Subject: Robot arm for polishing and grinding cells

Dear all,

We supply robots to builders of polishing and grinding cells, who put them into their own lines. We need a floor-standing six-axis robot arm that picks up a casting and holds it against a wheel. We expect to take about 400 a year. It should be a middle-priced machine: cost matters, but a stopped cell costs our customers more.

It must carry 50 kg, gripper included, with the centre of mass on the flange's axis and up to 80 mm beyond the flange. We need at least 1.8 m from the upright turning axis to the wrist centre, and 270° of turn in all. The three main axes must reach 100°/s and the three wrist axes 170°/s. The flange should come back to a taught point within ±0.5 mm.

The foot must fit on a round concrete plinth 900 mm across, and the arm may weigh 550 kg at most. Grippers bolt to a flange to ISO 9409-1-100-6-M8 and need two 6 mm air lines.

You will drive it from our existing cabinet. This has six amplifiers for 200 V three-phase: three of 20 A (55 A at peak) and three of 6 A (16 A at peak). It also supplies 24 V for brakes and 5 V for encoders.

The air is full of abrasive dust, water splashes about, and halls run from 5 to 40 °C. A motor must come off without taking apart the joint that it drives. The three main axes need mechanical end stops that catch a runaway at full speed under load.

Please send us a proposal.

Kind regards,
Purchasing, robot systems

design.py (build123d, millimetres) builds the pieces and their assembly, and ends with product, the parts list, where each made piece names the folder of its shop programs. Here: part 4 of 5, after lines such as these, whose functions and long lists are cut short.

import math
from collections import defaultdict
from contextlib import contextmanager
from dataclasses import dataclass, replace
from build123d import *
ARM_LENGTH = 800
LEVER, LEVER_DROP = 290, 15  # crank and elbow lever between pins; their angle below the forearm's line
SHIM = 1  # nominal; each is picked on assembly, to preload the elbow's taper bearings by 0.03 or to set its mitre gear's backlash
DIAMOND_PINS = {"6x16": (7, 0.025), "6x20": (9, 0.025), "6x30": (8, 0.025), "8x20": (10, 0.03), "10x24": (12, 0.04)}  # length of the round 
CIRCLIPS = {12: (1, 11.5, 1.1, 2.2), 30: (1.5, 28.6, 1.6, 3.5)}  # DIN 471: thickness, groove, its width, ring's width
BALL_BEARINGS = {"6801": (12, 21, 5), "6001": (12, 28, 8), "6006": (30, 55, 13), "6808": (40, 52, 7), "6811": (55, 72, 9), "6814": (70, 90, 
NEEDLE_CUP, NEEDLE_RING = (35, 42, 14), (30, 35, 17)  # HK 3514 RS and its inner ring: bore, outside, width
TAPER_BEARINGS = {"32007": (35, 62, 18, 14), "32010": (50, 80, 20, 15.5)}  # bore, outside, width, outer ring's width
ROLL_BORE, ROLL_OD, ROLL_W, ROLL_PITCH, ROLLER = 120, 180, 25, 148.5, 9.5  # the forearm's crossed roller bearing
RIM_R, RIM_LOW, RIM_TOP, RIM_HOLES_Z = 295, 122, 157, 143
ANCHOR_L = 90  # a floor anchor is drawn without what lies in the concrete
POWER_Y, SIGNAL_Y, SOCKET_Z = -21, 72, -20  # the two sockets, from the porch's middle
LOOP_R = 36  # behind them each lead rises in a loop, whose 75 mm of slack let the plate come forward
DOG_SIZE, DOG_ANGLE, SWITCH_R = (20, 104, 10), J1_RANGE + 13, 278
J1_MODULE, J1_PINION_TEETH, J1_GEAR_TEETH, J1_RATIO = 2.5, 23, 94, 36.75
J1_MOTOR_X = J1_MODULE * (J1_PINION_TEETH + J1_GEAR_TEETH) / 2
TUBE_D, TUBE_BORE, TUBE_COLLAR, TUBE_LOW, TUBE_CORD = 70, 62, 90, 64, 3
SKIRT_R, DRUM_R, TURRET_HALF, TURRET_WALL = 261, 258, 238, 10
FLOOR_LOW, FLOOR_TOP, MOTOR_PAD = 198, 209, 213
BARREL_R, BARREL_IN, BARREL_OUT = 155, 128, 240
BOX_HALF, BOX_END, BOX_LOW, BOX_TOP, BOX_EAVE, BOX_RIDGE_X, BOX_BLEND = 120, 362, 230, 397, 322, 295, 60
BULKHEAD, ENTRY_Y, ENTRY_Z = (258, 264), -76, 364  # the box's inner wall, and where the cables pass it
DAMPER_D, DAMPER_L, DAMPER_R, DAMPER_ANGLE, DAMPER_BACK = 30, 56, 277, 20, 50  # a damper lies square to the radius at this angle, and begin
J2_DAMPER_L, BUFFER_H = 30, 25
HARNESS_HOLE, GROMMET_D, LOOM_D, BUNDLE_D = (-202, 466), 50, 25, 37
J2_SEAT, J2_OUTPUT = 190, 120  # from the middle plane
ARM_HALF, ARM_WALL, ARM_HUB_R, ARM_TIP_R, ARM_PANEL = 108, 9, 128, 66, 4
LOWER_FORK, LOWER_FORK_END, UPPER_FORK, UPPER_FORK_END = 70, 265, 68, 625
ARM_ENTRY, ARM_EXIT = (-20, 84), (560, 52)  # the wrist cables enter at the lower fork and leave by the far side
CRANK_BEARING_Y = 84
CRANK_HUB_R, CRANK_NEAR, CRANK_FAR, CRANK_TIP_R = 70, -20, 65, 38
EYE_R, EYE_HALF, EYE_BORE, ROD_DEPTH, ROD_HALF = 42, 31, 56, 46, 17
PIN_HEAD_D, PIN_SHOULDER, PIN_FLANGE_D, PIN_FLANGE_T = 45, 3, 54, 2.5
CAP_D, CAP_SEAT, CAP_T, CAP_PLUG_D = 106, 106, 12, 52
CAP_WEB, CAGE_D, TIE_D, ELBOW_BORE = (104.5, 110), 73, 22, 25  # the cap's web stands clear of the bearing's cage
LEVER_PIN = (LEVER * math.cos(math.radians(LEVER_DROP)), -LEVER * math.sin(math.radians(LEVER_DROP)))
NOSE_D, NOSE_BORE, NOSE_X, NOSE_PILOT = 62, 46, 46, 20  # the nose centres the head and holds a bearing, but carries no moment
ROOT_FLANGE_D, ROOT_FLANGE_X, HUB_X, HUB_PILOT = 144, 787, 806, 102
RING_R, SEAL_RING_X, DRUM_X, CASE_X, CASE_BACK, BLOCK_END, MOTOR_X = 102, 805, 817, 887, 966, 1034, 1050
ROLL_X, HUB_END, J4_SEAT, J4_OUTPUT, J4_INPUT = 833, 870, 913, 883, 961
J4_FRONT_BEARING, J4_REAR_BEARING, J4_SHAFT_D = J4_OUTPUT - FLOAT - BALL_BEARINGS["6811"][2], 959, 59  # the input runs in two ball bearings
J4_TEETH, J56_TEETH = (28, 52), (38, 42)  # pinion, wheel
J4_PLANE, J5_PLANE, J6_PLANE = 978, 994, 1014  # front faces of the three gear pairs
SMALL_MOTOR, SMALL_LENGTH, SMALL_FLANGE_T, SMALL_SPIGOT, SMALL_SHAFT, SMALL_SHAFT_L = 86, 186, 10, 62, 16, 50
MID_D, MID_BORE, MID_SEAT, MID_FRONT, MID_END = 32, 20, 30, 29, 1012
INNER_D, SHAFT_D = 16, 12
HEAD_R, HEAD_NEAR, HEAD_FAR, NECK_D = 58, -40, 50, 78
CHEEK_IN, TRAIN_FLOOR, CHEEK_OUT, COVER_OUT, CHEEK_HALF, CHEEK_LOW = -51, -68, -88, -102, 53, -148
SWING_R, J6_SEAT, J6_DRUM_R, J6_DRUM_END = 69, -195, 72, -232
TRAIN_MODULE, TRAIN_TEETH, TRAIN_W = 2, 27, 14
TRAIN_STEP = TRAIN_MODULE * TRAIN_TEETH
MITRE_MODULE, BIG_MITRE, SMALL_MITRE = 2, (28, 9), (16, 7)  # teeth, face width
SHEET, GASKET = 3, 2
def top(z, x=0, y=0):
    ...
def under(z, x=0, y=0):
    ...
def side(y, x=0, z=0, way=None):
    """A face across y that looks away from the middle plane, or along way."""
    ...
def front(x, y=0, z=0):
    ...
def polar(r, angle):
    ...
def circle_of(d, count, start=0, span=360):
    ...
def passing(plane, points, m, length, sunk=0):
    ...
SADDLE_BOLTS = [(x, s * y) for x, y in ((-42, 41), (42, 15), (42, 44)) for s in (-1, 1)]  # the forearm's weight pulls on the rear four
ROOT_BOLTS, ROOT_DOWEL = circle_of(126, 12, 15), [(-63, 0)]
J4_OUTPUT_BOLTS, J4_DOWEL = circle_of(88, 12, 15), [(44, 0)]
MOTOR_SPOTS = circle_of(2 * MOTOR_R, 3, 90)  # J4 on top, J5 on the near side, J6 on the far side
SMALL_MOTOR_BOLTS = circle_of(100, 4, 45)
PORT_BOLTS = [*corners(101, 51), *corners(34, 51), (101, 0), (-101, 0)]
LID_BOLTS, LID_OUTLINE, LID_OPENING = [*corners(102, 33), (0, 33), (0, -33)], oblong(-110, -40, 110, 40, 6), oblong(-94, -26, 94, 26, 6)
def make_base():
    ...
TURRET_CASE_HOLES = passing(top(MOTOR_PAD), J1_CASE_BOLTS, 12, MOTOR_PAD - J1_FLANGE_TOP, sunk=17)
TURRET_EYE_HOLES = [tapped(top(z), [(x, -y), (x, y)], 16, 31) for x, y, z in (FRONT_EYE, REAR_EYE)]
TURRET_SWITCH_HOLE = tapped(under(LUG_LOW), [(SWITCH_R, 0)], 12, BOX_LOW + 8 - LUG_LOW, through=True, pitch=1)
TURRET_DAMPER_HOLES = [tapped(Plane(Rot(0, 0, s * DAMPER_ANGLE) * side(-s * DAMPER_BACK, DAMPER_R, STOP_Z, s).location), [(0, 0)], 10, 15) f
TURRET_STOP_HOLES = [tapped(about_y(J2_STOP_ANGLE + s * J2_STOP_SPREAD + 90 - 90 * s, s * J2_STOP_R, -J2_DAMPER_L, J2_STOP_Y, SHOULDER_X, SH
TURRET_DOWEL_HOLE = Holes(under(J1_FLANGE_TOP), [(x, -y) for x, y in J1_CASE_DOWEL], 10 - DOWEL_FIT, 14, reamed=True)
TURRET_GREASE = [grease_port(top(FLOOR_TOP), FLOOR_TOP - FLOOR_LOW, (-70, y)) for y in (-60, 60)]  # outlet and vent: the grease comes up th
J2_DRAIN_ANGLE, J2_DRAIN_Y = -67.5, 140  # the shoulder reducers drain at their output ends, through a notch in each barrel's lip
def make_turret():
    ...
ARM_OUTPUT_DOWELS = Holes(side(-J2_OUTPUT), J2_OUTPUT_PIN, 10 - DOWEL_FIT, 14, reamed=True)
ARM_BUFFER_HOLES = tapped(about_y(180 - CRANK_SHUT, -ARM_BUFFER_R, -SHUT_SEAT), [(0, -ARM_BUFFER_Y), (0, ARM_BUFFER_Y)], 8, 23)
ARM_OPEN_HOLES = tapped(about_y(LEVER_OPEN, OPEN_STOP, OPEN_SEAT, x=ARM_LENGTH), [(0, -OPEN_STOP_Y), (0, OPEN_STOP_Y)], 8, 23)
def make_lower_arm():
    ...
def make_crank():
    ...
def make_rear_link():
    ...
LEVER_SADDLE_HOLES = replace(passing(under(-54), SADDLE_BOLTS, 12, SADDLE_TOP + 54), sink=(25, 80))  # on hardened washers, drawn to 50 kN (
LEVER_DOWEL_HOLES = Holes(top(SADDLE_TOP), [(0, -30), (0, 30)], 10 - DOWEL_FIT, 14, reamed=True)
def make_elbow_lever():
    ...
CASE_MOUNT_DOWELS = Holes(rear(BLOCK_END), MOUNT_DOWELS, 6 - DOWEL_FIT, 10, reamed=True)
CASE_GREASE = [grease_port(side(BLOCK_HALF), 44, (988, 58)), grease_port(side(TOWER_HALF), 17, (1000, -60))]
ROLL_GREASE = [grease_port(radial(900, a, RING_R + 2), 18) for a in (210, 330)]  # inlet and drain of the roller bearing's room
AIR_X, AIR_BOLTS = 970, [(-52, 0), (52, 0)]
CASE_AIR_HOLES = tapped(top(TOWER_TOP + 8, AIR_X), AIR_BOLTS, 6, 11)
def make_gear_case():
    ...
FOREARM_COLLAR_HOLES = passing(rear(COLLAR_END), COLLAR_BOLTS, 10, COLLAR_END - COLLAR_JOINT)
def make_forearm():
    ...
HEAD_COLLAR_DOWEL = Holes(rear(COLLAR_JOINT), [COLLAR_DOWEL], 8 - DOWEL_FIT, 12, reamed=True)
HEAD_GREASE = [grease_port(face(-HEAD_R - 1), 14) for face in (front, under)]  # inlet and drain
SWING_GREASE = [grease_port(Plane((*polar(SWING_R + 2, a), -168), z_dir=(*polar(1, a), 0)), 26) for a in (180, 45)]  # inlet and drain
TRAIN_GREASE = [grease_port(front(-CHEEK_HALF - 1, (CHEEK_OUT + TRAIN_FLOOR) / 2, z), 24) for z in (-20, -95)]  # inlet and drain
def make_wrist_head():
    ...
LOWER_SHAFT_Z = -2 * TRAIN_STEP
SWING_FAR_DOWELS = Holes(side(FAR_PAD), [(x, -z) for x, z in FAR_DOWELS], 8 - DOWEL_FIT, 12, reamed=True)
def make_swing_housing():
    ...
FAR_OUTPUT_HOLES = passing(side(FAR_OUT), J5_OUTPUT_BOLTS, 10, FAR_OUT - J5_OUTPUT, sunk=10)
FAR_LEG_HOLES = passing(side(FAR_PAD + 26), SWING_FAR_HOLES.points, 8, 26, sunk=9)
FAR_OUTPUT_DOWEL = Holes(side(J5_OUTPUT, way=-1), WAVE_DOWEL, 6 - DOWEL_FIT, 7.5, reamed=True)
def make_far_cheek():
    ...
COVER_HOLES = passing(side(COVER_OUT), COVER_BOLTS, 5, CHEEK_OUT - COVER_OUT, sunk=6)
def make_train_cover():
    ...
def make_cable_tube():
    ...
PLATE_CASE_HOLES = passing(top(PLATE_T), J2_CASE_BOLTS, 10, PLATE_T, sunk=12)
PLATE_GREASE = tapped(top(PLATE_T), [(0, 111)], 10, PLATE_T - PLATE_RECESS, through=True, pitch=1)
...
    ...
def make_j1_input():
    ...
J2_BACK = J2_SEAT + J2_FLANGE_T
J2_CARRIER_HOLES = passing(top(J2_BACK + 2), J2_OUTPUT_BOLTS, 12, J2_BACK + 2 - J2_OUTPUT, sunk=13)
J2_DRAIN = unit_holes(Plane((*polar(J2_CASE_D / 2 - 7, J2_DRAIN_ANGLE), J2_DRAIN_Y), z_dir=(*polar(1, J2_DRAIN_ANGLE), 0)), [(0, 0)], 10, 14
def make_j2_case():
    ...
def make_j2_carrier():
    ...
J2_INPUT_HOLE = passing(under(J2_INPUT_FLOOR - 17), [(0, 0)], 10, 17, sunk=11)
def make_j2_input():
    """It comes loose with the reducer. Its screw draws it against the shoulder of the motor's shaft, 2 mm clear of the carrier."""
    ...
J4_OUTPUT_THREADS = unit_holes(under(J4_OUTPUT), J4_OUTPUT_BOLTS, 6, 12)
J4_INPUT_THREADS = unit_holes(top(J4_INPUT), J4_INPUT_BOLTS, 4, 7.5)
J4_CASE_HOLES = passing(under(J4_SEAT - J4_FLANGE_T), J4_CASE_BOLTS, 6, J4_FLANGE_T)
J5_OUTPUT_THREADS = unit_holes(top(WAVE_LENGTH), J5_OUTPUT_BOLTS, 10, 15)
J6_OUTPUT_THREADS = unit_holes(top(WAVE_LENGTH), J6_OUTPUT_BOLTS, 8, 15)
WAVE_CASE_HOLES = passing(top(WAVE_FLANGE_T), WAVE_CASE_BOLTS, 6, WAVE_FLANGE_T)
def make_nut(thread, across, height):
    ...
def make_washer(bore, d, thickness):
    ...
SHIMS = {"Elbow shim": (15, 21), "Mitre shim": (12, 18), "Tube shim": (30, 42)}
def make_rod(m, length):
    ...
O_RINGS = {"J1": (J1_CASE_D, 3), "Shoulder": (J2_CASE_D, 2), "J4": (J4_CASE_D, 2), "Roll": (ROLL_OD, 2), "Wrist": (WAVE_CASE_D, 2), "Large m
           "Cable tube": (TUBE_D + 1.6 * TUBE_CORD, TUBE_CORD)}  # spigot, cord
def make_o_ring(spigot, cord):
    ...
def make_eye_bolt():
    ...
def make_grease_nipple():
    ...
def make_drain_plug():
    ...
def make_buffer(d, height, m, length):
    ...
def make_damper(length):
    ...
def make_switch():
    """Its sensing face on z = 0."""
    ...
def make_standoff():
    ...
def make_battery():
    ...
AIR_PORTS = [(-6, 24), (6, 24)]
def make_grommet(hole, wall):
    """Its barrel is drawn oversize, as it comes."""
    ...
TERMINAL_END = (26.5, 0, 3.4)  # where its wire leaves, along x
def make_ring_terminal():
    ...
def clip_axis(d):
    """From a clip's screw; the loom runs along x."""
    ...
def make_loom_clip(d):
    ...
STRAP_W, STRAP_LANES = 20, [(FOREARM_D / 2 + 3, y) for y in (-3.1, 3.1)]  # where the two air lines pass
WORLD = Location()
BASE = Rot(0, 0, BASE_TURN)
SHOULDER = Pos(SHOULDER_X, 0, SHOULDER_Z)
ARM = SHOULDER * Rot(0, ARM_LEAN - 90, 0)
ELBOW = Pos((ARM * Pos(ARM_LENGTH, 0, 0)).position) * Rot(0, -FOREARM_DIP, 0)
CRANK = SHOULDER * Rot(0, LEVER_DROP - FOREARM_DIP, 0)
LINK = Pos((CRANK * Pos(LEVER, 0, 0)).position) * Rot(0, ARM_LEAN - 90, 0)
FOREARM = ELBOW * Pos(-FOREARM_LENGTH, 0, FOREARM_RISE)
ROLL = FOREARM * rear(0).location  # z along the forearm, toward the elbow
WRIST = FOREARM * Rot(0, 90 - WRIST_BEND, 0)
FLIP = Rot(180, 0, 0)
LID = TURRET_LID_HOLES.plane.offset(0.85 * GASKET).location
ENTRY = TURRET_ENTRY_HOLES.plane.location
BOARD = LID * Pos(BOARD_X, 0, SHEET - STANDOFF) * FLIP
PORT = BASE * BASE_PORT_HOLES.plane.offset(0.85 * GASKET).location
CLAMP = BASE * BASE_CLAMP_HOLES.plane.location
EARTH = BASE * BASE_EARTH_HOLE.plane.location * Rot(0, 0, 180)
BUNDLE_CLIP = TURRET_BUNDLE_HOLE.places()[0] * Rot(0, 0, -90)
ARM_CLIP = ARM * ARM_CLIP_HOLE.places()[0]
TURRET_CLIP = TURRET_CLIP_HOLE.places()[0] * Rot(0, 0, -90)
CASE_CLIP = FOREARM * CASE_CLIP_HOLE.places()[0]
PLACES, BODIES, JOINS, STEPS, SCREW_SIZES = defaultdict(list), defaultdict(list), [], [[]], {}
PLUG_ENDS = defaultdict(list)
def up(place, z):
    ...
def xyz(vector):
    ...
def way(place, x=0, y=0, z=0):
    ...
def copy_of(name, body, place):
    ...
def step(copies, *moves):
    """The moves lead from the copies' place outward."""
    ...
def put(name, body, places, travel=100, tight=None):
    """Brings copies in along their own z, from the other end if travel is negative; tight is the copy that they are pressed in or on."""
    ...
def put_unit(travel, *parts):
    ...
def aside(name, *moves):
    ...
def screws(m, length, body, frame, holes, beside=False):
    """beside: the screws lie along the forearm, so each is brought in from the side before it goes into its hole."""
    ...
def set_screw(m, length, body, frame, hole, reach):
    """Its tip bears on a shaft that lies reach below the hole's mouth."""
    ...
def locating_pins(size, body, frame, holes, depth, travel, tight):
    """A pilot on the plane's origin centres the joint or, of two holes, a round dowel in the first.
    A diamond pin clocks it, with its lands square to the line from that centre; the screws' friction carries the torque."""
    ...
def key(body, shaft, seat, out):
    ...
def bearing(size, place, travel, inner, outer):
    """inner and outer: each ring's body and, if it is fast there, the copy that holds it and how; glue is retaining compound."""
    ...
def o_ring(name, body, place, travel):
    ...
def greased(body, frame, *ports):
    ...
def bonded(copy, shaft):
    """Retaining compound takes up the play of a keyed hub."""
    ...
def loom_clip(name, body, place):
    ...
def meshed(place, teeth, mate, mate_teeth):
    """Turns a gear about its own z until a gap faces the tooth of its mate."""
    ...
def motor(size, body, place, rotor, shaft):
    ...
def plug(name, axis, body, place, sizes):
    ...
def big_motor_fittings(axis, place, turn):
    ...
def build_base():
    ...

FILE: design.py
def build_turret():
    with aside("turret", way(WORLD, z=200)):
        turret = put("Turret", "turret", WORLD)
        locating_pins("10x24", "turret", WORLD, TURRET_DOWEL_HOLE, 12, 60, turret)
        put("Overtravel switch", "turret", Pos(SWITCH_R, 0, RIM_TOP + DOG_SIZE[2] + 2), -120)
        step([copy_of("Switch nut", "turret", Pos(SWITCH_R, 0, BOX_LOW + 8))], Vector(0, 0, 24), Vector(150, 0, 0))
        for name, holes in (("Crash damper", TURRET_DAMPER_HOLES), ("Shoulder damper", TURRET_STOP_HOLES)):
            for hole in holes:
                put(name, "turret", hole.places(), 60)
    screws(12, 80, "turret", WORLD, TURRET_CASE_HOLES)
    put("Seal 70x90x10", "turret", up(WORLD, MOTOR_PAD - 0.5) * FLIP, -700, "Turret-1")
    put("Tube grommet", "base", up(WORLD, MOTOR_PAD - 0.5), 700, "Cable tube-1")
    put("Drain plug", "turret", [port.places()[0] for port in TURRET_GREASE], 40)
    place = Pos(J1_MOTOR_X, 0, MOTOR_PAD)
    pinion = meshed(Pos(J1_MOTOR_X, 0, 0), J1_PINION_TEETH, WORLD, J1_GEAR_TEETH)
    with aside("J1 motor", way(WORLD, z=700)):
        motor("Large", "turret", place, "J1 rotor", up(pinion, MOTOR_PAD))
        put("Turret pinion", "J1 rotor", pinion, -80)
        put("Pinion washer", "J1 rotor", up(pinion, J1_PINION_LOW - 3), -30)
        screws(10, 25, "J1 rotor", pinion, passing(under(J1_PINION_LOW - 3), [(0, 0)], 10, 3))
    big_motor_fittings("J1", place, 180)
    for holes in TURRET_EYE_HOLES:
        put("Eye bolt", "turret", holes.places(), 80)
    for s in (-1, 1):
        put("Grommet", "turret", side(s * TURRET_HALF, *HARNESS_HOLE).location, 30, "Turret-1")


def build_shoulder():
    far = side(0, way=1).location
    with aside("lower arm", way(ARM, z=500)):
        arm = put("Lower arm", "arm", ARM)
        for mouth in (front(LOWER_FORK_END, *ARM_ENTRY), side(ARM_HALF, *ARM_EXIT)):
            put("Grommet", "arm", ARM * mouth.location, 300, arm)
        for holes in (ARM_BUFFER_HOLES, ARM_OPEN_HOLES):
            put("Arm buffer", "arm", [ARM * place for place in holes.places()], 80)
    step([copy_of("Crank", "crank", CRANK)], way(CRANK, x=500))
    # The bearing is pressed onto its sleeve on the bench. Its outer ring goes in wet, and cures in line once both reducers are bolted up
    with aside("crank sleeve", way(far, z=250)):
        sleeve = put("Crank sleeve", "crank", CRANK * far)
        bearing("6830", ARM * up(far, CRANK_BEARING_Y), -60, ("crank", sleeve, "press"), ("arm", arm, "glue"))
        for end in (under(CRANK_FAR + 1), top(J2_OUTPUT)):
            locating_pins("10x24", "crank", CRANK * far, replace(CRANK_SLEEVE_DOWELS, plane=end), 12, 40, sleeve)
    locating_pins("10x24", "arm", ARM, ARM_OUTPUT_DOWELS, 12, 200, arm)
    for axis, s, body, frame, length in (("J2", -1, "arm", ARM, 110), ("J3", 1, "crank", CRANK, 160)):
        case = SHOULDER * side(0, way=s).location * Rot(0, 0, 90 + 90 * s)
        carrier = frame * side(0, way=s).location
        housing = case * Rot(0, 0, (1 + s) * (-90 - J2_DRAIN_ANGLE))
        put_unit(200, ("Shoulder case", "turret", housing), ("Shoulder carrier", body, carrier))
        put("Drain plug", "turret", housing * J2_DRAIN.places()[0], 60)
        screws(12, length, body, carrier, J2_CARRIER_HOLES)
        o_ring("Shoulder", "turret", up(case, J2_BACK + 4), 60)
        plate, place = up(case, J2_BACK), up(case, BARREL_OUT)
        put("Motor plate", "turret", plate)
        screws(10, 55, "turret", plate, PLATE_CASE_HOLES)
        put("Grease nipple", "turret", plate * PLATE_GREASE.places()[0], 40)
        with aside(f"{axis} motor", way(case, z=120)):
            motor("Large", "turret", place, f"{axis} rotor", place)
            put("Shoulder input", f"{axis} rotor", case, -80)
            screws(10, 25, f"{axis} rotor", case, J2_INPUT_HOLE)
        big_motor_fittings(axis, place, 90 + 90 * s)

def build_elbow():
    across = side(0, way=1).location
    with aside("elbow housing", way(ELBOW, z=300)):
        lever = put("Elbow lever", "elbow", ELBOW)
        locating_pins("10x24", "elbow", ELBOW, LEVER_DOWEL_HOLES, 12, 40, lever)
        put("Gear case", "elbow", FOREARM, 60)
        seats = LEVER_SADDLE_HOLES.plane.offset(-LEVER_SADDLE_HOLES.sink[1])
        put("Saddle washer", "elbow", [ELBOW * seats.location * Pos(*spot) for spot in SADDLE_BOLTS], 120)
        screws(12, 60, "elbow", ELBOW, passing(seats.offset(2.5), SADDLE_BOLTS, 12, 60))
    put("Elbow shaft", "elbow", ELBOW * across, 250, lever)
    put("Seal sleeve", "elbow", ARM * side(0, ARM_LENGTH, way=-1).location, 80)
    rod = ARM * side(0, ARM_LENGTH, way=1).location
    for s in (-1, 1):
        out = ARM * side(0, ARM_LENGTH, way=s).location
        put("Seal 60x80x8", "arm", up(out, UPPER_FORK + 2), 80, "Lower arm-1")
        put_unit(-80, ("Bearing 32010 cone", "elbow", up(out, ELBOW_END) * FLIP), ("Bearing 32010 cup", "arm", up(out, ELBOW_END) * FLIP))
        if s < 0:
            with aside("tie rod", way(out, z=250)):
                put("Tie rod", "arm", rod)
                cap = put("Elbow cap", "arm", out, 40)
                put("Tie screw", "arm", up(out, CAP_WEB[1]), 60)
        else:
            put("Elbow shim", "arm", up(rod, TIE_END), 40)
            cap = put("Elbow cap", "arm", out, 40)
            put("Tie screw", "arm", up(out, CAP_WEB[1]), 60)
        screws(5, 16, "arm", out, CAP_HOLES)
        put("End plug", "arm", up(out, CAP_SEAT + CAP_T), 30, cap)
    with aside("rear link", way(WORLD, x=400)):
        link = put("Rear link", "link", LINK)
        for x, body in ((0, "crank"), (ARM_LENGTH, "elbow")):
            put("Cone spacer", body, LINK * side(0, x, way=1).location, 60)
            for s in (-1, 1):
                out = LINK * side(0, x, way=s).location
                put_unit(60, ("Bearing 32007 cup", "link", up(out, PIN_SHOULDER)), ("Bearing 32007 cone", body, up(out, PIN_SHOULDER)))
                put("Seal 45x62x8", "link", up(out, EYE_HALF - 0.5) * FLIP, -30, link)
    for body, pin, fork in (("crank", CRANK * side(0, LEVER, 0, -1).location, "Crank-1"), ("elbow", ELBOW * side(0, *LEVER_PIN, 1).location, lever)):
        put("Link pin", body, pin, -130, fork)
        put("Pin cup", body, pin, 60, fork)
        screws(10, 30, body, pin, CUP_SCREW_HOLE)


def mitre(name, gear, body, place, shaft):
    put("Mitre shim" if gear.shaft == SHAFT_D else "Tube shim", body, up(place, gear.back), -40)
    key(body, place, gear.key_seat(), -30)
    bonded(put(name, body, place, -50), shaft)
    set_screw(4, 5, body, place, gear.screw_hole(), (gear.hub - gear.shaft) / 2)


def build_forearm():
    with aside("J4 reducer", way(ROLL, z=-200)):
        put_unit(100, ("J4 case", "elbow", ROLL), ("J4 output", "forearm", ROLL), ("J4 input", "J4 input", ROLL))
        o_ring("J4", "elbow", up(ROLL, J4_SEAT + 6), 80)
        bearing("6811", up(ROLL, J4_FRONT_BEARING), -40, ("J4 input", "J4 input-1", "press"), ("forearm",))
        with aside("roll wheel", way(ROLL, z=40)):
            wheel = put("Roll wheel", "J4 input", ROLL)
            bearing("6814", up(ROLL, J4_REAR_BEARING), -40, ("J4 input", wheel, "press"), ("elbow", "Gear case-1", "glue"))
        screws(4, 16, "J4 input", ROLL, ROLL_WHEEL_HOLES)
    screws(6, 25, "elbow", ROLL, J4_CASE_HOLES)
    put("Bearing drum", "elbow", ROLL, -120)
    with aside("forearm hub", way(ROLL, z=-120)):
        hub = put("Forearm hub", "forearm", ROLL)
        locating_pins("6x16", "forearm", ROLL, HUB_DOWEL_HOLES[0], 8, 30, hub)
        locating_pins("6x30", "forearm", ROLL, HUB_DOWEL_HOLES[1], 8, 40, hub)
        bearing("roll", up(ROLL, ROLL_X), 70, ("forearm", hub, "press"), ("elbow",))
        put("Hub clamp", "forearm", ROLL, 50)
    screws(6, 35, "forearm", ROLL, passing(under(HUB_FLOOR), J4_OUTPUT_BOLTS, 6, J4_OUTPUT - HUB_FLOOR))
    with aside("seal ring", way(ROLL, z=-60)):
        ring = put("Seal ring", "elbow", ROLL)
        put("Seal 150x170x8", "elbow", up(ROLL, SEAL_X), -30, ring)
        o_ring("Roll", "elbow", up(ROLL, ROLL_O_RING), 30)
    screws(6, 100, "elbow", ROLL, SEAL_RING_HOLES)
    forearm = copy_of("Forearm", "forearm", FOREARM)
    step([forearm], way(ROLL, z=-60))
    screws(8, 35, "forearm", ROLL, passing(under(ROOT_FLANGE_X), ROOT_BOLTS, 8, HUB_X - ROOT_FLANGE_X), beside=True)
    with aside("middle tube", way(ROLL, z=-1020)):
        middle = put("Middle tube", "middle tube", ROLL)
        bonded(put("Steady bush", "middle tube", ROLL, -560), middle)
    bearing("6006", up(ROLL, NOSE_X), -60, ("middle tube", middle, "press"), ("forearm", forearm, "glue"))
    mitre("Tube mitre", TUBE_MITRE, "middle tube", ROLL, middle)
    bearing("needle", up(ROLL, MID_REAR_BEARING), 80, ("middle tube", middle, "press"), ("J4 input", wheel, "press"))
    key("middle tube", ROLL, MID_KEYS[1], 80)
    bonded(put("Tube wheel", "middle tube", ROLL, 80), middle)
    put("Circlip 30", "middle tube", up(ROLL, J5_BACK), 60)
    with aside("inner shaft", way(ROLL, z=-1060)):
        inner = put("Inner shaft", "inner shaft", ROLL)
        bearing("6801", up(ROLL, MID_FRONT), -40, ("inner shaft", inner, "press"), ("middle tube", middle, "glue"))
        mitre("Shaft mitre", SHAFT_MITRE, "inner shaft", ROLL, inner)
    bearing("6801", up(ROLL, MID_END - 5), 60, ("inner shaft", inner, "press"), ("middle tube",))
    key("inner shaft", ROLL, INNER_KEYS[1], 60)
    bonded(put("Shaft wheel", "inner shaft", ROLL, 60), inner)
    put("Circlip 12", "inner shaft", up(ROLL, J6_BACK), 30)
    mount = up(ROLL, BLOCK_END)
    locating_pins("6x20", "elbow", FOREARM, CASE_MOUNT_DOWELS, 9, 30, "Gear case-1")
    put("Motor mount", "elbow", mount, 40)
    screws(6, 20, "elbow", mount, MOUNT_HOLES)
    for axis, spot, teeth, turn in zip(("J4", "J5", "J6"), MOTOR_SPOTS, (J4_TEETH, J56_TEETH, J56_TEETH), (0, -40, 0)):
        place, rotor = ROLL * Pos(*spot, MOTOR_X), f"{axis} rotor"
        pinion = meshed(ROLL * Pos(*spot), teeth[0], ROLL, teeth[1])
        with aside(f"{axis} motor", way(ROLL, z=300)):
            motor("Small", "elbow", place, rotor, up(pinion, MOTOR_X))
            if axis == "J6":
                pinion = up(pinion, J5_PLANE + J6_BACK) * FLIP
            name, hole = ("Roll pinion", ROLL_PINION_SCREW) if axis == "J4" else ("Wrist pinion", WRIST_PINION_SCREW)
            put(name, rotor, pinion, 80 if axis == "J6" else -80)
            set_screw(5, 6, rotor, pinion, hole, (30 - SMALL_SHAFT) / 2)
        screws(6, 25, "elbow", place, passing(top(SMALL_FLANGE_T), SMALL_MOTOR_BOLTS, 6, SMALL_FLANGE_T))
        for name, socket, sizes in (("Wrist power plug", SMALL_POWER_SOCKET, WRIST_POWER_PLUG), ("Wrist plug", SMALL_SIGNAL_SOCKET, WRIST_PLUG)):
            plug(name, axis, "elbow", place * socket.places()[0] * Rot(0, 0, turn), sizes)
    greased("elbow", FOREARM, *CASE_GREASE)
    greased("elbow", FOREARM, *ROLL_GREASE)
    manifold = FOREARM * CASE_AIR_HOLES.plane.location
    put("Air manifold", "elbow", manifold, 50)
    screws(6, 12, "elbow", manifold, passing(top(5), AIR_BOLTS, 6, 5))


def cross_shaft(name, body, frame, shaft):
    """A shaft with its mitre gear and two bearings in a flanged sleeve."""
    with aside(name, way(frame, z=100)):
        axle = put("Cross shaft", name, shaft)
        bearing("6001", up(frame, MITRE_BACK), -40, (name, axle, "press"), (body,))
        put("Bearing sleeve", body, frame, 80)
        bearing("6001", up(frame, -TRAIN_FLOOR - 8), 40, (name, axle, "press"), (body,))
        mitre("Shaft mitre", SHAFT_MITRE, name, shaft, axle)
    screws(4, 16, body, frame, SLEEVE_HOLES)
    return axle


def wrist_reducer(axis, fixed, moving, seat, shaft, name, gear):
    with aside(f"{axis} reducer", way(seat, z=150)):
        put_unit(100, (f"{axis} case", fixed, seat), (f"{axis} output", moving[0], moving[1]), (f"{axis} input", f"{axis} input", shaft))
        o_ring("Wrist", fixed, up(seat, -3), -100)
        mitre(name, gear, f"{axis} input", shaft, f"{axis} input-1")


def build_wrist():
    with aside("wrist head", way(ROLL, z=-200)):
        head = put("Wrist head", "forearm", FOREARM)
        locating_pins("8x20", "forearm", FOREARM, HEAD_COLLAR_DOWEL, 11, 40, head)
    screws(10, 40, "forearm", FOREARM, FOREARM_COLLAR_HOLES, beside=True)
    greased("forearm", FOREARM, *HEAD_GREASE)
    near, bend = side(0, way=-1).location, side(HEAD_FAR).location
    upper = meshed(FOREARM * near, SMALL_MITRE[0], ROLL, SMALL_MITRE[0])
    upper_axle = cross_shaft("upper cross", "forearm", FOREARM * near, upper)
    wrist_reducer("J5", "forearm", ("wrist", WRIST * bend), FOREARM * bend, meshed(FOREARM * side(0, way=1).location, BIG_MITRE[0], ROLL, BIG_MITRE[0]), "Bend mitre", BEND_MITRE)
    screws(6, 22, "forearm", FOREARM * bend, WAVE_CASE_HOLES)
    swing = copy_of("Swing housing", "wrist", WRIST)
    step([swing], way(WRIST, y=-220))
    put("Seal 40x52x7", "wrist", up(WRIST * near, 1 - CHEEK_IN), 60, swing)
    bearing("6808", up(WRIST * near, -TRAIN_FLOOR - 7), 60, ("forearm",), ("wrist", swing, "glue"))
    locating_pins("8x20", "wrist", WRIST, SWING_FAR_DOWELS, 10, 60, swing)
    with aside("far cheek", way(WRIST, y=80)):
        cheek = put("Far cheek", "wrist", WRIST)
        locating_pins("6x16", "wrist", WRIST, FAR_OUTPUT_DOWEL, 7, 60, cheek)
    screws(10, 20, "wrist", WRIST, FAR_OUTPUT_HOLES)
    screws(8, 30, "wrist", WRIST, FAR_LEG_HOLES)
    stud_place, low = (WRIST * side(0, 0, z, -1).location for z in (-TRAIN_STEP, LOWER_SHAFT_Z))
    idler = meshed(stud_place, TRAIN_TEETH, upper, TRAIN_TEETH)
    lower = meshed(low, TRAIN_TEETH, idler, TRAIN_TEETH)
    lower_axle = cross_shaft("lower cross", "wrist", low, lower)
    for body, shaft, axle in (("upper cross", upper, upper_axle), ("lower cross", lower, lower_axle)):
        key(body, shaft, CROSS_KEYS[1], 40)
        bonded(put("Train wheel", body, shaft, 40), axle)
        put("Circlip 12", body, up(shaft, TRAIN_X + TRAIN_W), 30)
    put("Idler pin", "wrist", stud_place, 60, swing)
    with aside("idler", way(idler, z=40)):
        wheel = put("Idler", "idler", idler)
        bearing("6001", up(idler, IDLER_BEARING), -30, ("wrist",), ("idler", wheel, "press"))
    put("Circlip 12", "wrist", up(stud_place, IDLER_BEARING + 8), 30)
    step([copy_of("Train cover", "wrist", WRIST)], way(WRIST, y=-40))
    screws(5, 16, "wrist", WRIST, COVER_HOLES)
    greased("wrist", WRIST, *SWING_GREASE)
    greased("wrist", WRIST, *TRAIN_GREASE)
    seat = WRIST * under(J6_SEAT).location
    wrist_reducer("J6", "wrist", ("flange", seat), seat, meshed(WRIST * under(LOWER_SHAFT_Z).location, SMALL_MITRE[0], lower, SMALL_MITRE[0]), "Shaft mitre", SHAFT_MITRE)
    put("Flange drum", "wrist", WRIST, -80)
    screws(6, 40, "wrist", WRIST, FLANGE_DRUM_HOLES)
    with aside("tool flange", way(WRIST, z=-60)):
        flange = put("Tool flange", "flange", WRIST)
        locating_pins("6x16", "flange", WRIST, TOOL_OUTPUT_DOWEL, 7, 40, flange)
    screws(8, 20, "flange", WRIST, TOOL_OUTPUT_HOLES)
    for place in STRAPS:
        strap = copy_of("Hose strap", "forearm", place)
        STEPS[-1].append({"put": [strap], "in_place": "tied"})
        JOINS.append([strap, "Forearm-1", "tie"])


def close_up():
    """The harness is drawn in first: each power lead from its motor, its module ahead, and the signal leads with their small plugs ahead."""
    loom_clip("Loom clip", "elbow", CASE_CLIP)
    loom_clip("Loom clip", "arm", ARM_CLIP)
    loom_clip("Loom clip", "turret", TURRET_CLIP)
    loom_clip("Bundle clip", "turret", BUNDLE_CLIP)
    step([copy_of("Cable clamp", "base", CLAMP)], way(CLAMP, z=30), Vector(0, 0, 20), way(CLAMP, z=200))
    step([copy_of("Cable entry", "turret", ENTRY)], way(ENTRY, z=60), Vector(0, 0, 200))
    for body, place, (size, bolts, m, _), length in (("base", CLAMP, CABLE_CLAMP, 20), ("turret", ENTRY, CABLE_ENTRY, 16)):
        screws(m, length, body, place, passing(top(size[2]), bolts, m, size[2]))
    put("Earth terminal", "base", EARTH, 220)
    put("Earth washer", "base", up(EARTH, 1), 220)
    screws(6, 10, "base", EARTH, passing(top(2.6), [(0, 0)], 6, 2.6))
    put("Port gasket", "base", up(PORT, -0.85 * GASKET), 40)
    with aside("connector plate", way(PORT, z=70)):
        put("Connector plate", "base", PORT)
        power = PORT * Pos(POWER_Y, SOCKET_Z, SHEET)
        put("Panel socket", "base", power, 40)
        screws(4, 12, "base", power, passing(top(4), SOCKET_BOLTS, 4, 4))
        put("Nut M4", "base", [power * Pos(x, y, -SHEET) * FLIP for x, y in SOCKET_BOLTS], 30)
        put("Signal socket", "base", PORT * Pos(SIGNAL_Y, SOCKET_Z, SHEET), 40)
        put("Socket nut", "base", PORT * Pos(SIGNAL_Y, SOCKET_Z, -4), -40)
    screws(5, 12, "base", PORT, passing(top(SHEET), PORT_BOLTS, 5, SHEET))
    put("Lid gasket", "turret", up(LID, -0.85 * GASKET), 40)
    with aside("box lid", way(LID, z=80)):
        lid = put("Box lid", "turret", LID)
        put("Standoff", "turret", [LID * Pos(x, y, SHEET) * FLIP for x, y in STANDOFF_SPOTS], -30, lid)
        put("Encoder board", "turret", BOARD, 30)
        screws(3, 6, "turret", BOARD, passing(top(BOARD_T), BOARD_BOLTS, 3, BOARD_T))
        battery = BOARD * Pos(BATTERY_X - BOARD_X, 0, 0)
        put("Battery", "turret", battery, 60)
        screws(3, 6, "turret", battery, passing(top(2), BATTERY_BOLTS, 3, 2))
    screws(5, 12, "turret", LID, passing(top(SHEET), LID_BOLTS, 5, SHEET))


STRAPS = [up(ROLL, x) * Rot(0, 0, angle) for x, angle in ((580, -15), (420, 55), (200, 110))]
for stage in (build_base, build_turret, build_shoulder, build_elbow, build_forearm, build_wrist, close_up):
    stage()


# ---- Cables: a stop is (body, point, heading), its heading None where none is given

BOARD_SOCKETS = {axis: (9.5 * k - 46, -9.5) for k, axis in enumerate(("J2", "J1", "J4", "J5", "J6", "J3"))}
TRUNK_SOCKET, SWITCH_SOCKET, BATTERY_SOCKET = (29, -12), (38, 14), (53, 3)


def stop(body, frame, point, heading=None):
    return body, (frame * Pos(*point)).position, heading and way(frame, *heading).normalized()


def on_turret(*point):
    return stop("turret", WORLD, point[:3], point[3:] or None)


def headed(stops):
    """Where no heading is given, the cable runs smoothly between its neighbours."""
    legs = [(b[1] - a[1]) for a, b in zip(stops, stops[1:])]
    pairs = zip(legs[:1] + legs, legs + legs[-1:])
    return [(body, point, heading or (a.normalized() * b.length + b.normalized() * a.length).normalized()) for (body, point, heading), (a, b) in zip(stops, pairs)]


def cable(d, *stops, finish="black rubber"):
    return {"d": d, "finish": finish, "through": [[body, xyz(point), xyz(heading)] for body, point, heading in headed(stops)]}


def lane_of(line, sideways, u, v):
    """A cable that keeps its place in a bundle, which runs along a line of stops."""
    stops = headed(line)
    for (_, _, before), (body, point, heading) in zip(stops[:1] + stops, stops):
        sideways -= (before + heading) * (sideways.dot(heading) / (1 + before.dot(heading)))
        yield body, point + sideways * u + heading.cross(sideways) * v, heading


def in_loom(lane):
    """One of the six lanes of the wrist loom. It rolls in a loop under the arm's hub, beside the crank's sweep, and enters the fork on the lower
    arm's clip, on the side that the crank never reaches; then it runs up inside the arm and out to the elbow."""
    line = [on_turret(-165, -122, 292, -1, 0, 0), stop("turret", TURRET_CLIP, clip_axis(LOOM_D), (1, 0, 0)), on_turret(-180, -108, 440, 0, 0, 1), stop("arm", ARM, (-172, -104, 40), (0.2, 0, 1)),
            stop("arm", ARM_CLIP, clip_axis(LOOM_D), (-1, 0, 0)), stop("arm", ARM, (-20, -44, 56)), stop("arm", ARM, (130, -40, 76)),
            stop("arm", ARM, (LOWER_FORK_END, *ARM_ENTRY), (1, 0, 0)), *(stop("arm", ARM, p) for p in ((400, -16, 84), (510, 22, 62))),
            stop("arm", ARM, (ARM_EXIT[0], ARM_HALF - 4, ARM_EXIT[1]), (0.25, 1, 0)), *(stop("arm", ARM, p) for p in ((610, 168, 48), (710, 180, 60))),
            stop("elbow", ELBOW, (-50, 150, 92)), stop("elbow", CASE_CLIP, clip_axis(LOOM_D), (1, 0, 0)), stop("elbow", ELBOW, (170, 130, 130), (1, 0.15, 0))]
    return lane_of(line, Vector(0, 1, 0), *circle_of(17, 6)[lane])


def from_base(lane):
    """One of the seven lanes of the J1 bundle: from its socket over a service loop and through the base's clamp, up the cable tube, on up beside
    the crank's sweep, and in an arch to the turret's clip. The last lane is the signal trunk."""
    d, y, _ = CABLE_CLAMP[3][lane]
    angle = (180, 240, 120, None, 300, 60, 0)[lane]
    socket, face = SIGNAL_Y if lane == 6 else POWER_Y + MODULE_PITCH * (lane - 2.5), CABLE_CLAMP[0][2]
    wave = [(3.26, 0.5, 45), (3, 1.15, 85), (2.7, 1.72, 45), (2, 2, 0), (1.3, 1.7, -45), (1, 1, -90), (0.7, 0.3, -45)]  # along and up in loop radii, and slope
    loop = [stop("base", CLAMP, (y + (socket - y) * u / 4, v * LOOP_R, face + u * LOOP_R), ((y - socket) / (2 * math.pi * LOOP_R), *polar(1, slope - 90))) for u, v, slope in wave]
    line = [stop("base", BASE, (53, 0, 20), (-1, 0, 0)), stop("base", BASE, (15.5, 0, 35.5), (-1, 0, 1)), stop("base", BASE, (0, 0, 73), (0, 0, 1)), on_turret(0, 0, MOTOR_PAD + 4, 0, 0, 1), on_turret(-6, -48, 375, -0.1, -0.4, 1),
            on_turret(-22, -94, 500, -0.12, -0.3, 1), on_turret(-34, -145, 542, 0, -1, 0), on_turret(-34, -198, 488, 0, 0, -1), stop("turret", BUNDLE_CLIP, clip_axis(BUNDLE_D), (-1, 0, 0))]
    return [stop("base", PORT, (socket, SOCKET_Z, SHEET - SOCKET_DEPTH), (0, 0, -1)), *loop, *(stop("base", CLAMP, (y, 0, z), (0, 0, -1)) for z in (face, 0)),
            *lane_of(line, way(BASE, y=1), *((0, 0) if angle is None else polar(6.2 + d / 2, angle)))]


def into(body, end):
    return stop(body, end, (0, 0, 0), (-1, 0, 0))


def on_board(spot, way_out=1):
    return stop("turret", BOARD, (*spot, BOARD_T), (0, 0, way_out))


def over_motor(axis):
    """From the board, round a loop that lets the lid come off, through the cable entry and over the J1 motor."""
    _, u, v = CABLE_ENTRY[3][("J3", "J4", "J5", "J6", "J2", "J1").index(axis)]
    line = [on_turret(BULKHEAD[1], ENTRY_Y + 8, ENTRY_Z, 1, 0, 0), on_turret(291, -38, 358, 0, 1, -0.1), on_turret(287, 40, 352, 0, 1, 0), on_turret(286, 66, 327, 0, 0, -1), on_turret(287, 40, 302, 0, -1, 0)]
    loop = [(body, point, -heading) for body, point, heading in lane_of(line, Vector(0, -1, 0), u + 8, -v)]
    return [on_board(BOARD_SOCKETS[axis]), *loop[::-1], stop("turret", ENTRY, (u, v, CABLE_ENTRY[0][2]), (0, 0, 1)), stop("turret", ENTRY, (u, v, 150), (0, 0, 1))]


def through_cheek(s, dx, dz):
    x, z = HARNESS_HOLE
    return [on_turret(x + dx, s * y, z + dz, 0, s, 0) for y in (TURRET_HALF - 4, TURRET_HALF + 30)]


def behind_motors(axis, k):
    if axis != "J5":
        return []
    return [stop("elbow", ELBOW, (250, 118, 84 + 8 * k), (1, -1, -0.2)), stop("elbow", ELBOW, (285, 30, 70 + 14 * k), (0, -1, 0.1))]


def from_manifold(port, point):
    return [stop("elbow", FOREARM * CASE_AIR_HOLES.plane.location, (-45, *AIR_PORTS[port]), (-1, 0, 0)), stop("elbow", FOREARM, point)]


def hanging(*points):
    return [stop("forearm", FOREARM, p) for p in points]


def strapped(strap, lane):
    return [stop("forearm", STRAPS[strap], (*STRAP_LANES[lane], z), (0, 0, -1)) for z in (STRAP_W / 2, -STRAP_W / 2)]


CABLES = [
    cable(12, *from_base(1), into("turret", PLUG_ENDS["J1"][0])),
    cable(12, *from_base(3), on_turret(-55, -207, 298, -1, 0, 0), on_turret(-160, -166, 410), *through_cheek(-1, 10, 8), into("turret", PLUG_ENDS["J2"][0])),
    cable(12, *from_base(2), on_turret(-22, -142, 298, -0.3, 1, 0), on_turret(-52, 0, 300), on_turret(-160, 150, 425), *through_cheek(1, 10, 8), into("turret", PLUG_ENDS["J3"][0])),
    cable(12, *from_base(6), on_turret(0, -197, 305, 0, 0, -1), on_turret(6, -155, 263, 0, 1, 0), on_turret(12, -113, 305, 0, 0, 1), on_turret(65, -110, 358, 1, 0, 0),
          *(stop("turret", ENTRY, (*CABLE_ENTRY[3][-1][1:], z), (0, 0, -1)) for z in (CABLE_ENTRY[0][2], BULKHEAD[0] - BULKHEAD[1])),
          on_turret(312, -38, 342, 0, 1, -0.2), on_turret(313, 55, 338, 0, 1, 0), on_turret(312, 93, 300, 0, 0, -1), on_turret(308, 55, 262, 0, -1, 0), on_turret(316, 20, 272, 0.5, -1, 0.5), on_board(TRUNK_SOCKET, -1)),
    *(cable(8, *from_base(lane), on_turret(*via, -1, 0.3, 0), *in_loom(2 * k), *behind_motors(axis, 0), into("elbow", PLUG_ENDS[axis][0]))
      for k, (axis, lane, via) in enumerate((("J4", 0, (-45, -176, 272)), ("J5", 5, (-55, -188, 304)), ("J6", 4, (-50, -200, 278))))),
    *(cable(6, *over_motor(axis), on_turret(-60, 8 * k - 100, 340), *in_loom(2 * k + 1), *behind_motors(axis, 1), into("elbow", PLUG_ENDS[axis][1]))
      for k, axis in enumerate(("J4", "J5", "J6"))),
    cable(6, *over_motor("J1"), on_turret(72, -97, 384, 0, -0.8, 0.6), into("turret", PLUG_ENDS["J1"][1])),
    cable(6, *over_motor("J2"), on_turret(-70, -125, 385), on_turret(-145, -186, 432), *through_cheek(-1, 14, -8), on_turret(-190, -365, 510), into("turret", PLUG_ENDS["J2"][1])),
    cable(6, *over_motor("J3"), on_turret(-10, -42, 345), on_turret(-55, 20, 345), on_turret(-110, 140, 400), *through_cheek(1, 14, -8), on_turret(-190, 365, 510), into("turret", PLUG_ENDS["J3"][1])),
    cable(4, stop("turret", PLACES["Overtravel switch"][0], (0, 0, 88), (0, 0, 1)), on_turret(280, -22, 276, 0, -1, 0), on_turret(300, -48, 264, 1, 0, -0.3), on_turret(320, -20, 256, 0.3, 1, 0), on_board(SWITCH_SOCKET, -1)),
    *(cable(1.8, stop("turret", PLACES["Battery"][0], (-6, dy, 26), (0, 0, 1)), stop("turret", BOARD, (70, 2 + dy, 42), (-1, 0, 0)), on_board((BATTERY_SOCKET[0], BATTERY_SOCKET[1] + dy), -1), finish=colour)
      for dy, colour in ((-1.25, "red plastic"), (1.25, "black plastic"))),
    cable(5, stop("base", EARTH, TERMINAL_END, (1, 0, 0)), stop("base", BASE, (204, -84, 62), (0.3, 0, -1)), stop("base", BASE, (232, -88, 24), (1, 0, 0)),
          stop("base", BASE, (282, -84, 100), (1, 0, 0)), stop("base", PORT, (POWER_Y - 50, SOCKET_Z + 10, SHEET - SOCKET_DEPTH), (0, 0, 1)), finish="#8db600 plastic"),
    cable(6, *from_manifold(0, (800, -6, 116)), *hanging((678, -20, 91), (568, -40, 76), (509, -52, 28), (480, -60, -41), (490, -62, -140), (552, -55, -218), (614, -20, -141), (624, 26, -58)),
          *strapped(0, 0), *hanging((500, 48, 14)), *strapped(1, 0),
          *hanging((290, 32, 42), (226, 12, 98), (181, -15, 121), (160, -45, 78), (205, -56, -37), (265, -30, -112), (250, 10, -108), (190, 10, -90), (108, 6, -104), (76, 0, -150)), finish="#b8a58a plastic"),
    cable(6, *from_manifold(1, (800, 6, 112)), *hanging((675, 4, 68), (610, -42, 22), (560, -54, -60), (531, -48, -130), (527, -45, -218), (560, -36, -262), (600, -20, -216), (620, 14, -120), (626, 42, -46)),
          *strapped(0, 1), *hanging((500, 46, 22)), *strapped(1, 1), *hanging((310, 4, 48)), *strapped(2, 1),
          *hanging((171, -44, 28), (178, -62, -30), (212, -62, -70), (258, -44, -130), (286, -4, -140), (250, 26, -128), (192, 16, -120), (84, 12, -150)), finish="#5b9bd0 plastic"),
]


# ---- Pieces, joints and gearing for product

ORANGE, STEEL, DARK, LIGHT, RUBBER = "#f2761a paint", "steel", "blackened steel", "aluminium", "black rubber"
MADE = {
    "cast iron": {"Base": ORANGE},
    "ductile iron": dict.fromkeys(("Turret", "Crank", "Rear link"), ORANGE),
    "aluminium A356": dict.fromkeys(("Lower arm", "Elbow lever", "Gear case", "Forearm", "Wrist head", "Swing housing", "Far cheek", "Train cover"), ORANGE),
    "aluminium 6061-T6": dict.fromkeys(("Motor plate", "Elbow cap", "Bearing drum", "Motor mount", "Flange drum"), ORANGE),
    "steel C45": {**dict.fromkeys(("Bearing sleeve", "Cable tube", "Crank sleeve", "Seal sleeve", "Forearm hub", "Hub clamp", "Middle tube", "Inner shaft", "Cross shaft", "Idler pin", "Elbow shaft", "Tie rod", "Cone spacer"), STEEL),
                  **dict.fromkeys(("Link pin", "Pin cup", "Stop block", "Tool flange"), ORANGE), "Seal ring": DARK, "Switch dog": DARK},
    "case-hardening steel 16MnCr5": dict.fromkeys(("Centre gear", "Turret pinion", "Roll wheel", "Roll pinion", "Wrist pinion", "Tube wheel", "Shaft wheel", "Train wheel", "Idler", "Shaft mitre", "Tube mitre", "Bend mitre"), STEEL),
    "steel DC01": dict.fromkeys(("Connector plate", "Box lid"), ORANGE),
    "sintered bronze": {"Steady bush": "bronze"},
    "rubber NBR": dict.fromkeys(("Lid gasket", "Port gasket"), RUBBER),
    "FR4": {"Encoder board": "green"},
}

def made(name, material, finish):
    return {"folder": name.lower().replace(" ", "_"), "material": material, "finish": finish, **({"threads": tapped_in(TURRET_SWITCH_HOLE)} if name == "Turret" else {})}


def unit(title, finish, **parts):
    """parts: name=(grams, holes with threads...)."""
    return {name.replace("_", " "): {"bought": title, "material": "steel", "finish": finish, "grams": grams, "threads": tapped_in(*holes)} for name, (grams, *holes) in parts.items()}


def fitting(title, material, finish, grams, threads=(), **more):
    return {"bought": title, "material": material, "finish": finish, "grams": grams, "threads": list(threads), **more}


def bearing_name(size):
    return f"BEARING {size}" if size in ("6001", "6801") else "sealed ball bearing {} x {} x {}".format(*BALL_BEARINGS[size])


# Screws are class 12.9 and set with threadlocker, which also seals those that break into a grease room. The machined joint faces of these
# rooms get liquid gasket. Neither is drawn or listed as a join
BOUGHT = {
    **unit("AC servo motor 200 V 3.5 kW 3000 rpm, 11 N m and 30 at peak, with 24 V brake of 24 N m, thermistor and absolute encoder", "#8c7c66 paint",
           Large_stator=(8800, BIG_POWER_SOCKET), Large_rotor=(3600, BIG_SHAFT_END), Large_brake=(1600,), Large_encoder=(600, BIG_SIGNAL_SOCKET)),
    **unit("AC servo motor 200 V 1 kW 3000 rpm, 3.2 N m and 8.5 at peak, with 24 V brake of 7.8 N m, thermistor and absolute encoder", "#2b2825 paint",
           Small_stator=(2200,), Small_rotor=(950,), Small_brake=(450,), Small_encoder=(250, SMALL_POWER_SOCKET, SMALL_SIGNAL_SOCKET)),
    **unit("hollow cycloidal reducer 36.75:1, 1600 N m and 4000 at peak, with lip seal and main bearings for 8000 N m of tilt", STEEL,
           J1_carrier=(19000,), J1_case=(11500, J1_CASE_THREADS), J1_input=(1500, J1_INPUT_THREADS)),
    **unit("two-stage cycloidal reducer 153:1, 1570 N m and 3900 at peak, with main bearings, lip seal and input gear", STEEL,
           Shoulder_case=(8000, J2_DRAIN), Shoulder_carrier=(12000,), Shoulder_input=(500,)),
    **unit("hollow high-torque strain wave reducer size 40, 50:1, 255 N m mean and 520 at peak, for separate output and input bearings", STEEL,
           J4_case=(4300,), J4_output=(1800, J4_OUTPUT_THREADS), J4_input=(500, J4_INPUT_THREADS)),
    **unit("high-torque strain wave reducer size 32, 80:1, 215 N m mean and 395 at peak, with output bearing and input shaft", STEEL,
           J5_case=(2200,), J5_output=(850, J5_OUTPUT_THREADS), J5_input=(130,)),
    **unit("high-torque strain wave reducer size 32, 50:1, 140 N m mean and 280 at peak, with output bearing and input shaft", STEEL,
           J6_case=(2200,), J6_output=(850, J6_OUTPUT_THREADS), J6_input=(300,)),
    **unit(f"crossed roller bearing {ROLL_BORE} x {ROLL_OD} x {ROLL_W}, split outer ring, 100 kN", STEEL, Bearing_roll_inner=(1114,), Bearing_roll_outer=(1506,)),  # 7400 N m of tilt
    **{f"Bearing {size} {ring}": {"bought": bearing_name(size), "material": "steel"} for size in BALL_BEARINGS for ring in ("inner", "outer")},
    **{f"Bearing needle {ring}": {"bought": "needle roller bearing HK 3514 RS with lip seal and inner ring IR {} x {} x {}".format(*NEEDLE_RING), "material": "steel"} for ring in ("inner", "outer")},
    **{f"Bearing {size} {ring}": {"bought": "taper roller bearing {}, {} x {} x {}".format(size, *sizes), "material": "steel"} for size, sizes in TAPER_BEARINGS.items() for ring in ("cup", "cone")},
    **{name: {"bought": f"rotary shaft seal {name[5:].replace('x', ' x ')}, NBR", "material": "rubber NBR", "finish": RUBBER} for name in PLACES if name[:5] == "Seal " and "x" in name},
    **{f"{name} O-ring": {"bought": f"O-ring {spigot - 1.6 * cord:.0f} x {cord}, NBR", "material": "rubber NBR", "finish": RUBBER} for name, (spigot, cord) in O_RINGS.items()},
    **{name: {"bought": f"{'ISO4026' if name[:3] == 'Set' else 'ISO4762'} M{m}x{length}"} for name, (m, length) in SCREW_SIZES.items()},
    **{name: {"bought": f"ISO2338 {name[6:]}"} for name in PLACES if name[:5] == "Dowel"},
    **{f"Diamond pin {size}": {"bought": f"diamond locating pin {size.replace('x', ' x ')}, hardened, shank m6 and {shank} long, head ground {play} under size", "material": "steel"}
       for size, (shank, play) in DIAMOND_PINS.items()},
    **{f"Circlip {d}": {"bought": f"shaft circlip DIN 471 {d} x {sizes[0]}", "material": "spring steel", "finish": DARK, "flexible": True} for d, sizes in CIRCLIPS.items()},
    "Key": {"bought": "parallel key DIN 6885 A 4 x 4 x 12", "material": "steel"},
    "Anchor": {"bought": f"ROD M20x{ANCHOR_L}"},
    "Anchor washer": {"bought": "ISO7089 M20"},
    "Anchor nut": {"bought": "ISO4032 M20"},
    "Earth washer": {"bought": "ISO7089 M6"},
    "Saddle washer": {"bought": "ISO7089 M12"},
    "Tie screw": {"bought": "ISO7380 M10x25"},
    "Nut M4": {"bought": "ISO4032 M4"},
    **{name: {"bought": f"shim ring DIN 988 {bore} x {d} x {SHIM}", "material": "steel"} for name, (bore, d) in SHIMS.items()},
    "Switch nut": {"bought": "ISO4035 M12x1"},
    "Standoff": {"bought": f"STANDOFF M3x{STANDOFF}"},
    "Pinion washer": {"bought": "washer DIN 440 R M10, 11 x 34 x 3", "material": "steel"},
    "Eye bolt": fitting("eye bolt DIN 580 M16", "steel", "#f2d21c paint", 280, stud(16, 2, 0, -27)),
    "Grease nipple": fitting("grease nipple DIN 71412 A M10 x 1", "steel", "zinc steel", 6, stud(10, 1, 0, -5.5)),
    "Drain plug": fitting("screw plug DIN 908 M10 x 1", "steel", "zinc steel", 7, stud(10, 1, 0, -8)),
    "Stop buffer": fitting("polyurethane buffer 20 x 8, 90 Shore A, with M6 stud", "TPU", RUBBER, 10, stud(6, 1, 0, -6)),
    "Arm buffer": fitting("polyurethane buffer 30 x 25, 95 Shore A, with M8 stud", "TPU", "#b09a6a plastic", 30, stud(8, 1.25, 0, -20)),
    "Shoulder damper": fitting("one-use crash damper 30 x 30, 30 kN over 22 mm, 660 J, with M10 stud", "aluminium", DARK, 55, stud(10, 1.5, 0, -12)),
    "Crash damper": fitting("one-use crash damper 30 x 56, 30 kN over 42 mm, 1260 J, with M10 stud", "aluminium", ORANGE, 90, stud(10, 1.5, 0, -12)),
    "Grommet": fitting("push-in rubber grommet for a 50 mm hole", "rubber NBR", RUBBER, 12),
    "Tube grommet": fitting("push-in rubber grommet for a 62 mm hole", "rubber NBR", RUBBER, 12),
    "Earth terminal": fitting("insulated ring lug with a 6.4 mm hole, for 6 mm2", "copper", "#e0c020 plastic", 2),
    "Loom clip": fitting("cushioned P-clip 25 mm, M6", "steel", "zinc steel", 18),
    "Bundle clip": fitting("cushioned P-clip 37 mm, M6", "steel", "zinc steel", 28),
    "Cable clamp": fitting("split cable entry IP65 with gasket and gripping inserts, 4 x 12 mm and 3 x 8 mm", "PA6", "black plastic", 55),
    "Cable entry": fitting("split EMC cable entry IP65, metallised, with gasket, and inserts that grip the cables and earth their screens, 12 mm and 6 x 6 mm", "PA6", "nickel", 28),
    "End plug": fitting("rubber end cover 52 x 7", "rubber NBR", RUBBER, 15),
    "Hose strap": fitting("hook-and-loop strap 20 x 330", "PA6", "#9c9078 plastic", 5, flexible=True),
    "Air manifold": fitting("air manifold, two passages with push-in ports for 6 mm tube, 10 bar", "aluminium", LIGHT, 240),
    "Panel socket": fitting("keyed rectangular panel socket size 24 B with gasket, IP65, 400 V: six clip-in modules of 6 pins for 25 A, and an earth terminal for 10 mm2", "aluminium", LIGHT, 380),
    "Signal socket": fitting("keyed circular panel socket M25 with O-ring, IP67, 26 pins, 50 V 3 A, the screen on its shell", "zinc", "nickel", 60, stud(SOCKET_THREAD, 1.5, 0, -SOCKET_DEPTH)),
    "Socket nut": fitting("lock nut M25 x 1.5", "brass", "nickel", 9, [{**stud(SOCKET_THREAD, 1.5, 0, 4)[0], "male": False}]),
    "Power plug": fitting("keyed and screened angle plug M28, 8 pins, 400 V 30 A, 60 A peak, for motor, earth and brake", "zinc", "#8c7c66 paint", 220, stud(POWER_PLUG[0], 1.5, 0, -7)),
    "Encoder plug": fitting("keyed and screened angle plug M17, 8 pins, for encoder, battery and thermistor", "zinc", "#8c7c66 paint", 80, stud(SIGNAL_PLUG[0], 1, 0, -7)),
    "Wrist power plug": fitting("keyed and screened angle plug M16, 6 pins, 400 V 8 A, 16 A peak, for motor, earth and brake", "PA6", "black plastic", 40, stud(WRIST_POWER_PLUG[0], 1, 0, -7)),
    "Wrist plug": fitting("keyed and screened angle plug M12, 8 pins, 30 V, for encoder, battery and thermistor", "PA6", "black plastic", 25, stud(WRIST_PLUG[0], 1, 0, -7)),
    "Overtravel switch": fitting("inductive switch M12, 24 V, range 4 mm, normally closed", "brass", "nickel", 45, stud(12, 1, 0, 80)),
    "Battery": fitting("lithium battery pack 3.6 V 5.2 Ah with fuse, lead and plug", "ABS", "black plastic", 50),
}


def hinge(name, on, moves, place, *limits):
    """About a frame's z."""
    return {"name": name, "type": "hinge", "on": on, "moves": moves, "at": xyz(place.position), "axis": xyz(way(place, z=1)), **({"range": list(limits)} if limits else {})}


def spindle(body, on, copy):
    name, number = copy.rsplit("-", 1)
    return hinge(body, on, body, PLACES[name][int(number) - 1])


def gearing(follows, drive, ratio, *between, **more):
    return {"follows": follows, "drive": drive, "ratio": ratio, "between": list(between), **more}


def servo(joint, size, number, rated, peak, speed, **more):
    return {"joint": joint, "by": [f"{size} stator-{number}", f"{size} rotor-{number}"], "rated": rated, "peak": peak, "speed": speed, "brake": True, **more}


def placed(name, piece):
    return [place * piece for place in PLACES[name]]


ACROSS = side(0, way=1).location

if __name__ == "__main__":
    assembly = Compound(children=[
        *placed("Base", make_base()),  # Base
        *placed("Connector plate", make_connector_plate()),  # Connector plate
        *placed("Port gasket", make_port_gasket()),  # Port gasket
        *placed("Stop block", make_stop_block()),  # Stop block
        *placed("Switch dog", make_switch_dog()),  # Switch dog
        *placed("Cable tube", make_cable_tube()),  # Cable tube
        *placed("Centre gear", make_centre_gear()),  # Centre gear
        *placed("Turret", make_turret()),  # Turret
        *placed("Turret pinion", make_turret_pinion()),  # Turret pinion
        *placed("Box lid", make_box_lid()),  # Box lid
        *placed("Lid gasket", make_lid_gasket()),  # Lid gasket
        *placed("Encoder board", make_encoder_board()),  # Encoder board
        *placed("Lower arm", make_lower_arm()),  # Lower arm
        *placed("Crank", make_crank()),  # Crank
        *placed("Crank sleeve", make_crank_sleeve()),  # Crank sleeve
        *placed("Motor plate", make_motor_plate()),  # Motor plate
        *placed("Elbow lever", make_elbow_lever()),  # Elbow lever
        *placed("Gear case", make_gear_case()),  # Gear case
        *placed("Elbow shaft", make_elbow_shaft()),  # Elbow shaft
        *placed("Seal sleeve", make_seal_sleeve()),  # Seal sleeve
        *placed("Elbow cap", make_elbow_cap()),  # Elbow cap
        *placed("Tie rod", make_tie_rod()),  # Tie rod
        *placed("Rear link", make_rear_link()),  # Rear link
        *placed("Link pin", make_link_pin()),  # Link pin
        *placed("Pin cup", make_pin_cup()),  # Pin cup
        *placed("Cone spacer", make_cone_spacer()),  # Cone spacer
        *placed("Roll wheel", make_roll_wheel()),  # Roll wheel
        *placed("Forearm hub", make_forearm_hub()),  # Forearm hub
        *placed("Hub clamp", make_hub_clamp()),  # Hub clamp
        *placed("Bearing drum", make_bearing_drum()),  # Bearing drum
        *placed("Seal ring", make_seal_ring()),  # Seal ring
        *placed("Forearm", make_forearm()),  # Forearm
        *placed("Middle tube", make_middle_tube()),  # Middle tube
        *placed("Tube mitre", make_tube_mitre()),  # Tube mitre
        *placed("Tube wheel", make_tube_wheel()),  # Tube wheel
        *placed("Inner shaft", make_inner_shaft()),  # Inner shaft
        *placed("Steady bush", make_steady_bush()),  # Steady bush
        *placed("Shaft mitre", make_shaft_mitre()),  # Shaft mitre
        *placed("Shaft wheel", make_shaft_wheel()),  # Shaft wheel
        *placed("Motor mount", make_motor_mount()),  # Motor mount
        *placed("Roll pinion", make_roll_pinion()),  # Roll pinion
        *placed("Wrist pinion", make_wrist_pinion()),  # Wrist pinion
        *placed("Wrist head", make_wrist_head()),  # Wrist head
        *placed("Cross shaft", make_cross_shaft()),  # Cross shaft
        *placed("Bearing sleeve", make_bearing_sleeve()),  # Bearing sleeve
        *placed("Bend mitre", make_bend_mitre()),  # Bend mitre
        *placed("Swing housing", make_swing_housing()),  # Swing housing
        *placed("Far cheek", make_far_cheek()),  # Far cheek
        *placed("Train wheel", make_train_wheel()),  # Train wheel
        *placed("Idler pin", make_idler_pin()),  # Idler pin
        *placed("Idler", make_idler()),  # Idler
        *placed("Train cover", make_train_cover()),  # Train cover
        *placed("Flange drum", make_flange_drum()),  # Flange drum
        *placed("Tool flange", make_tool_flange()),  # Tool flange
        *placed("Anchor", make_rod(20, ANCHOR_L)),  # Anchor
        *placed("Anchor washer", make_washer(21, 37, 3)),  # Anchor washer
        *placed("Anchor nut", make_nut(20, 30, 18)),  # Anchor nut
        *placed("Earth terminal", make_ring_terminal()),  # Earth terminal
        *placed("Earth washer", make_washer(6.4, 12, 1.6)),  # Earth washer
        *placed("Panel socket", make_panel_socket()),  # Panel socket
        *placed("Socket nut", make_nut(SOCKET_THREAD, 30, 4)),  # Socket nut
        *placed("Signal socket", make_signal_socket()),  # Signal socket
        *placed("Nut M4", make_nut(4, 7, 3.2)),  # Nut M4
        *placed("Cable clamp", make_cable_clamp(*CABLE_CLAMP)),  # Cable clamp
        *placed("Cable entry", make_cable_clamp(*CABLE_ENTRY)),  # Cable entry
        *placed("Crash damper", make_damper(DAMPER_L)),  # Crash damper
        *placed("Shoulder damper", make_damper(J2_DAMPER_L)),  # Shoulder damper
        *placed("Stop buffer", make_buffer(20, 8, 6, 6)),  # Stop buffer
        *placed("Cable tube O-ring", make_o_ring(*O_RINGS["Cable tube"])),  # Cable tube O-ring
        *placed("J1 carrier", make_j1_carrier()),  # J1 carrier
        *placed("J1 case", make_j1_case()),  # J1 case
        *placed("J1 input", make_j1_input()),  # J1 input
        *placed("J1 O-ring", make_o_ring(*O_RINGS["J1"])),  # J1 O-ring
        *placed("Overtravel switch", make_switch()),  # Overtravel switch
        *placed("Switch nut", make_nut(12, 18, 6)),  # Switch nut
        *placed("Tube grommet", make_grommet(TUBE_BORE, 3)),  # Tube grommet
        *placed("Grease nipple", make_grease_nipple()),  # Grease nipple
        *placed("Drain plug", make_drain_plug()),  # Drain plug
        *placed("Large stator", make_big_stator()),  # Large stator
        *placed("Large rotor", make_big_rotor()),  # Large rotor
        *placed("Large brake", make_big_brake()),  # Large brake
        *placed("Large encoder", make_big_encoder()),  # Large encoder
        *placed("Large motor O-ring", make_o_ring(*O_RINGS["Large motor"])),  # Large motor O-ring
        *placed("Pinion washer", make_washer(11, 34, 3)),  # Pinion washer
        *placed("Power plug", make_plug(*POWER_PLUG)),  # Power plug
        *placed("Encoder plug", make_plug(*SIGNAL_PLUG)),  # Encoder plug
        *placed("Eye bolt", make_eye_bolt()),  # Eye bolt
        *placed("Loom clip", make_loom_clip(LOOM_D)),  # Loom clip
        *placed("Bundle clip", make_loom_clip(BUNDLE_D)),  # Bundle clip
        *placed("Grommet", make_grommet(GROMMET_D, 5)),  # Grommet
        *placed("Standoff", make_standoff()),  # Standoff
        *placed("Battery", make_battery()),  # Battery
        *placed("Arm buffer", make_buffer(30, BUFFER_H, 8, 20)),  # Arm buffer
        *placed("Shoulder case", make_j2_case()),  # Shoulder case
        *placed("Shoulder carrier", make_j2_carrier()),  # Shoulder carrier
        *placed("Shoulder input", make_j2_input()),  # Shoulder input
        *placed("Shoulder O-ring", make_o_ring(*O_RINGS["Shoulder"])),  # Shoulder O-ring
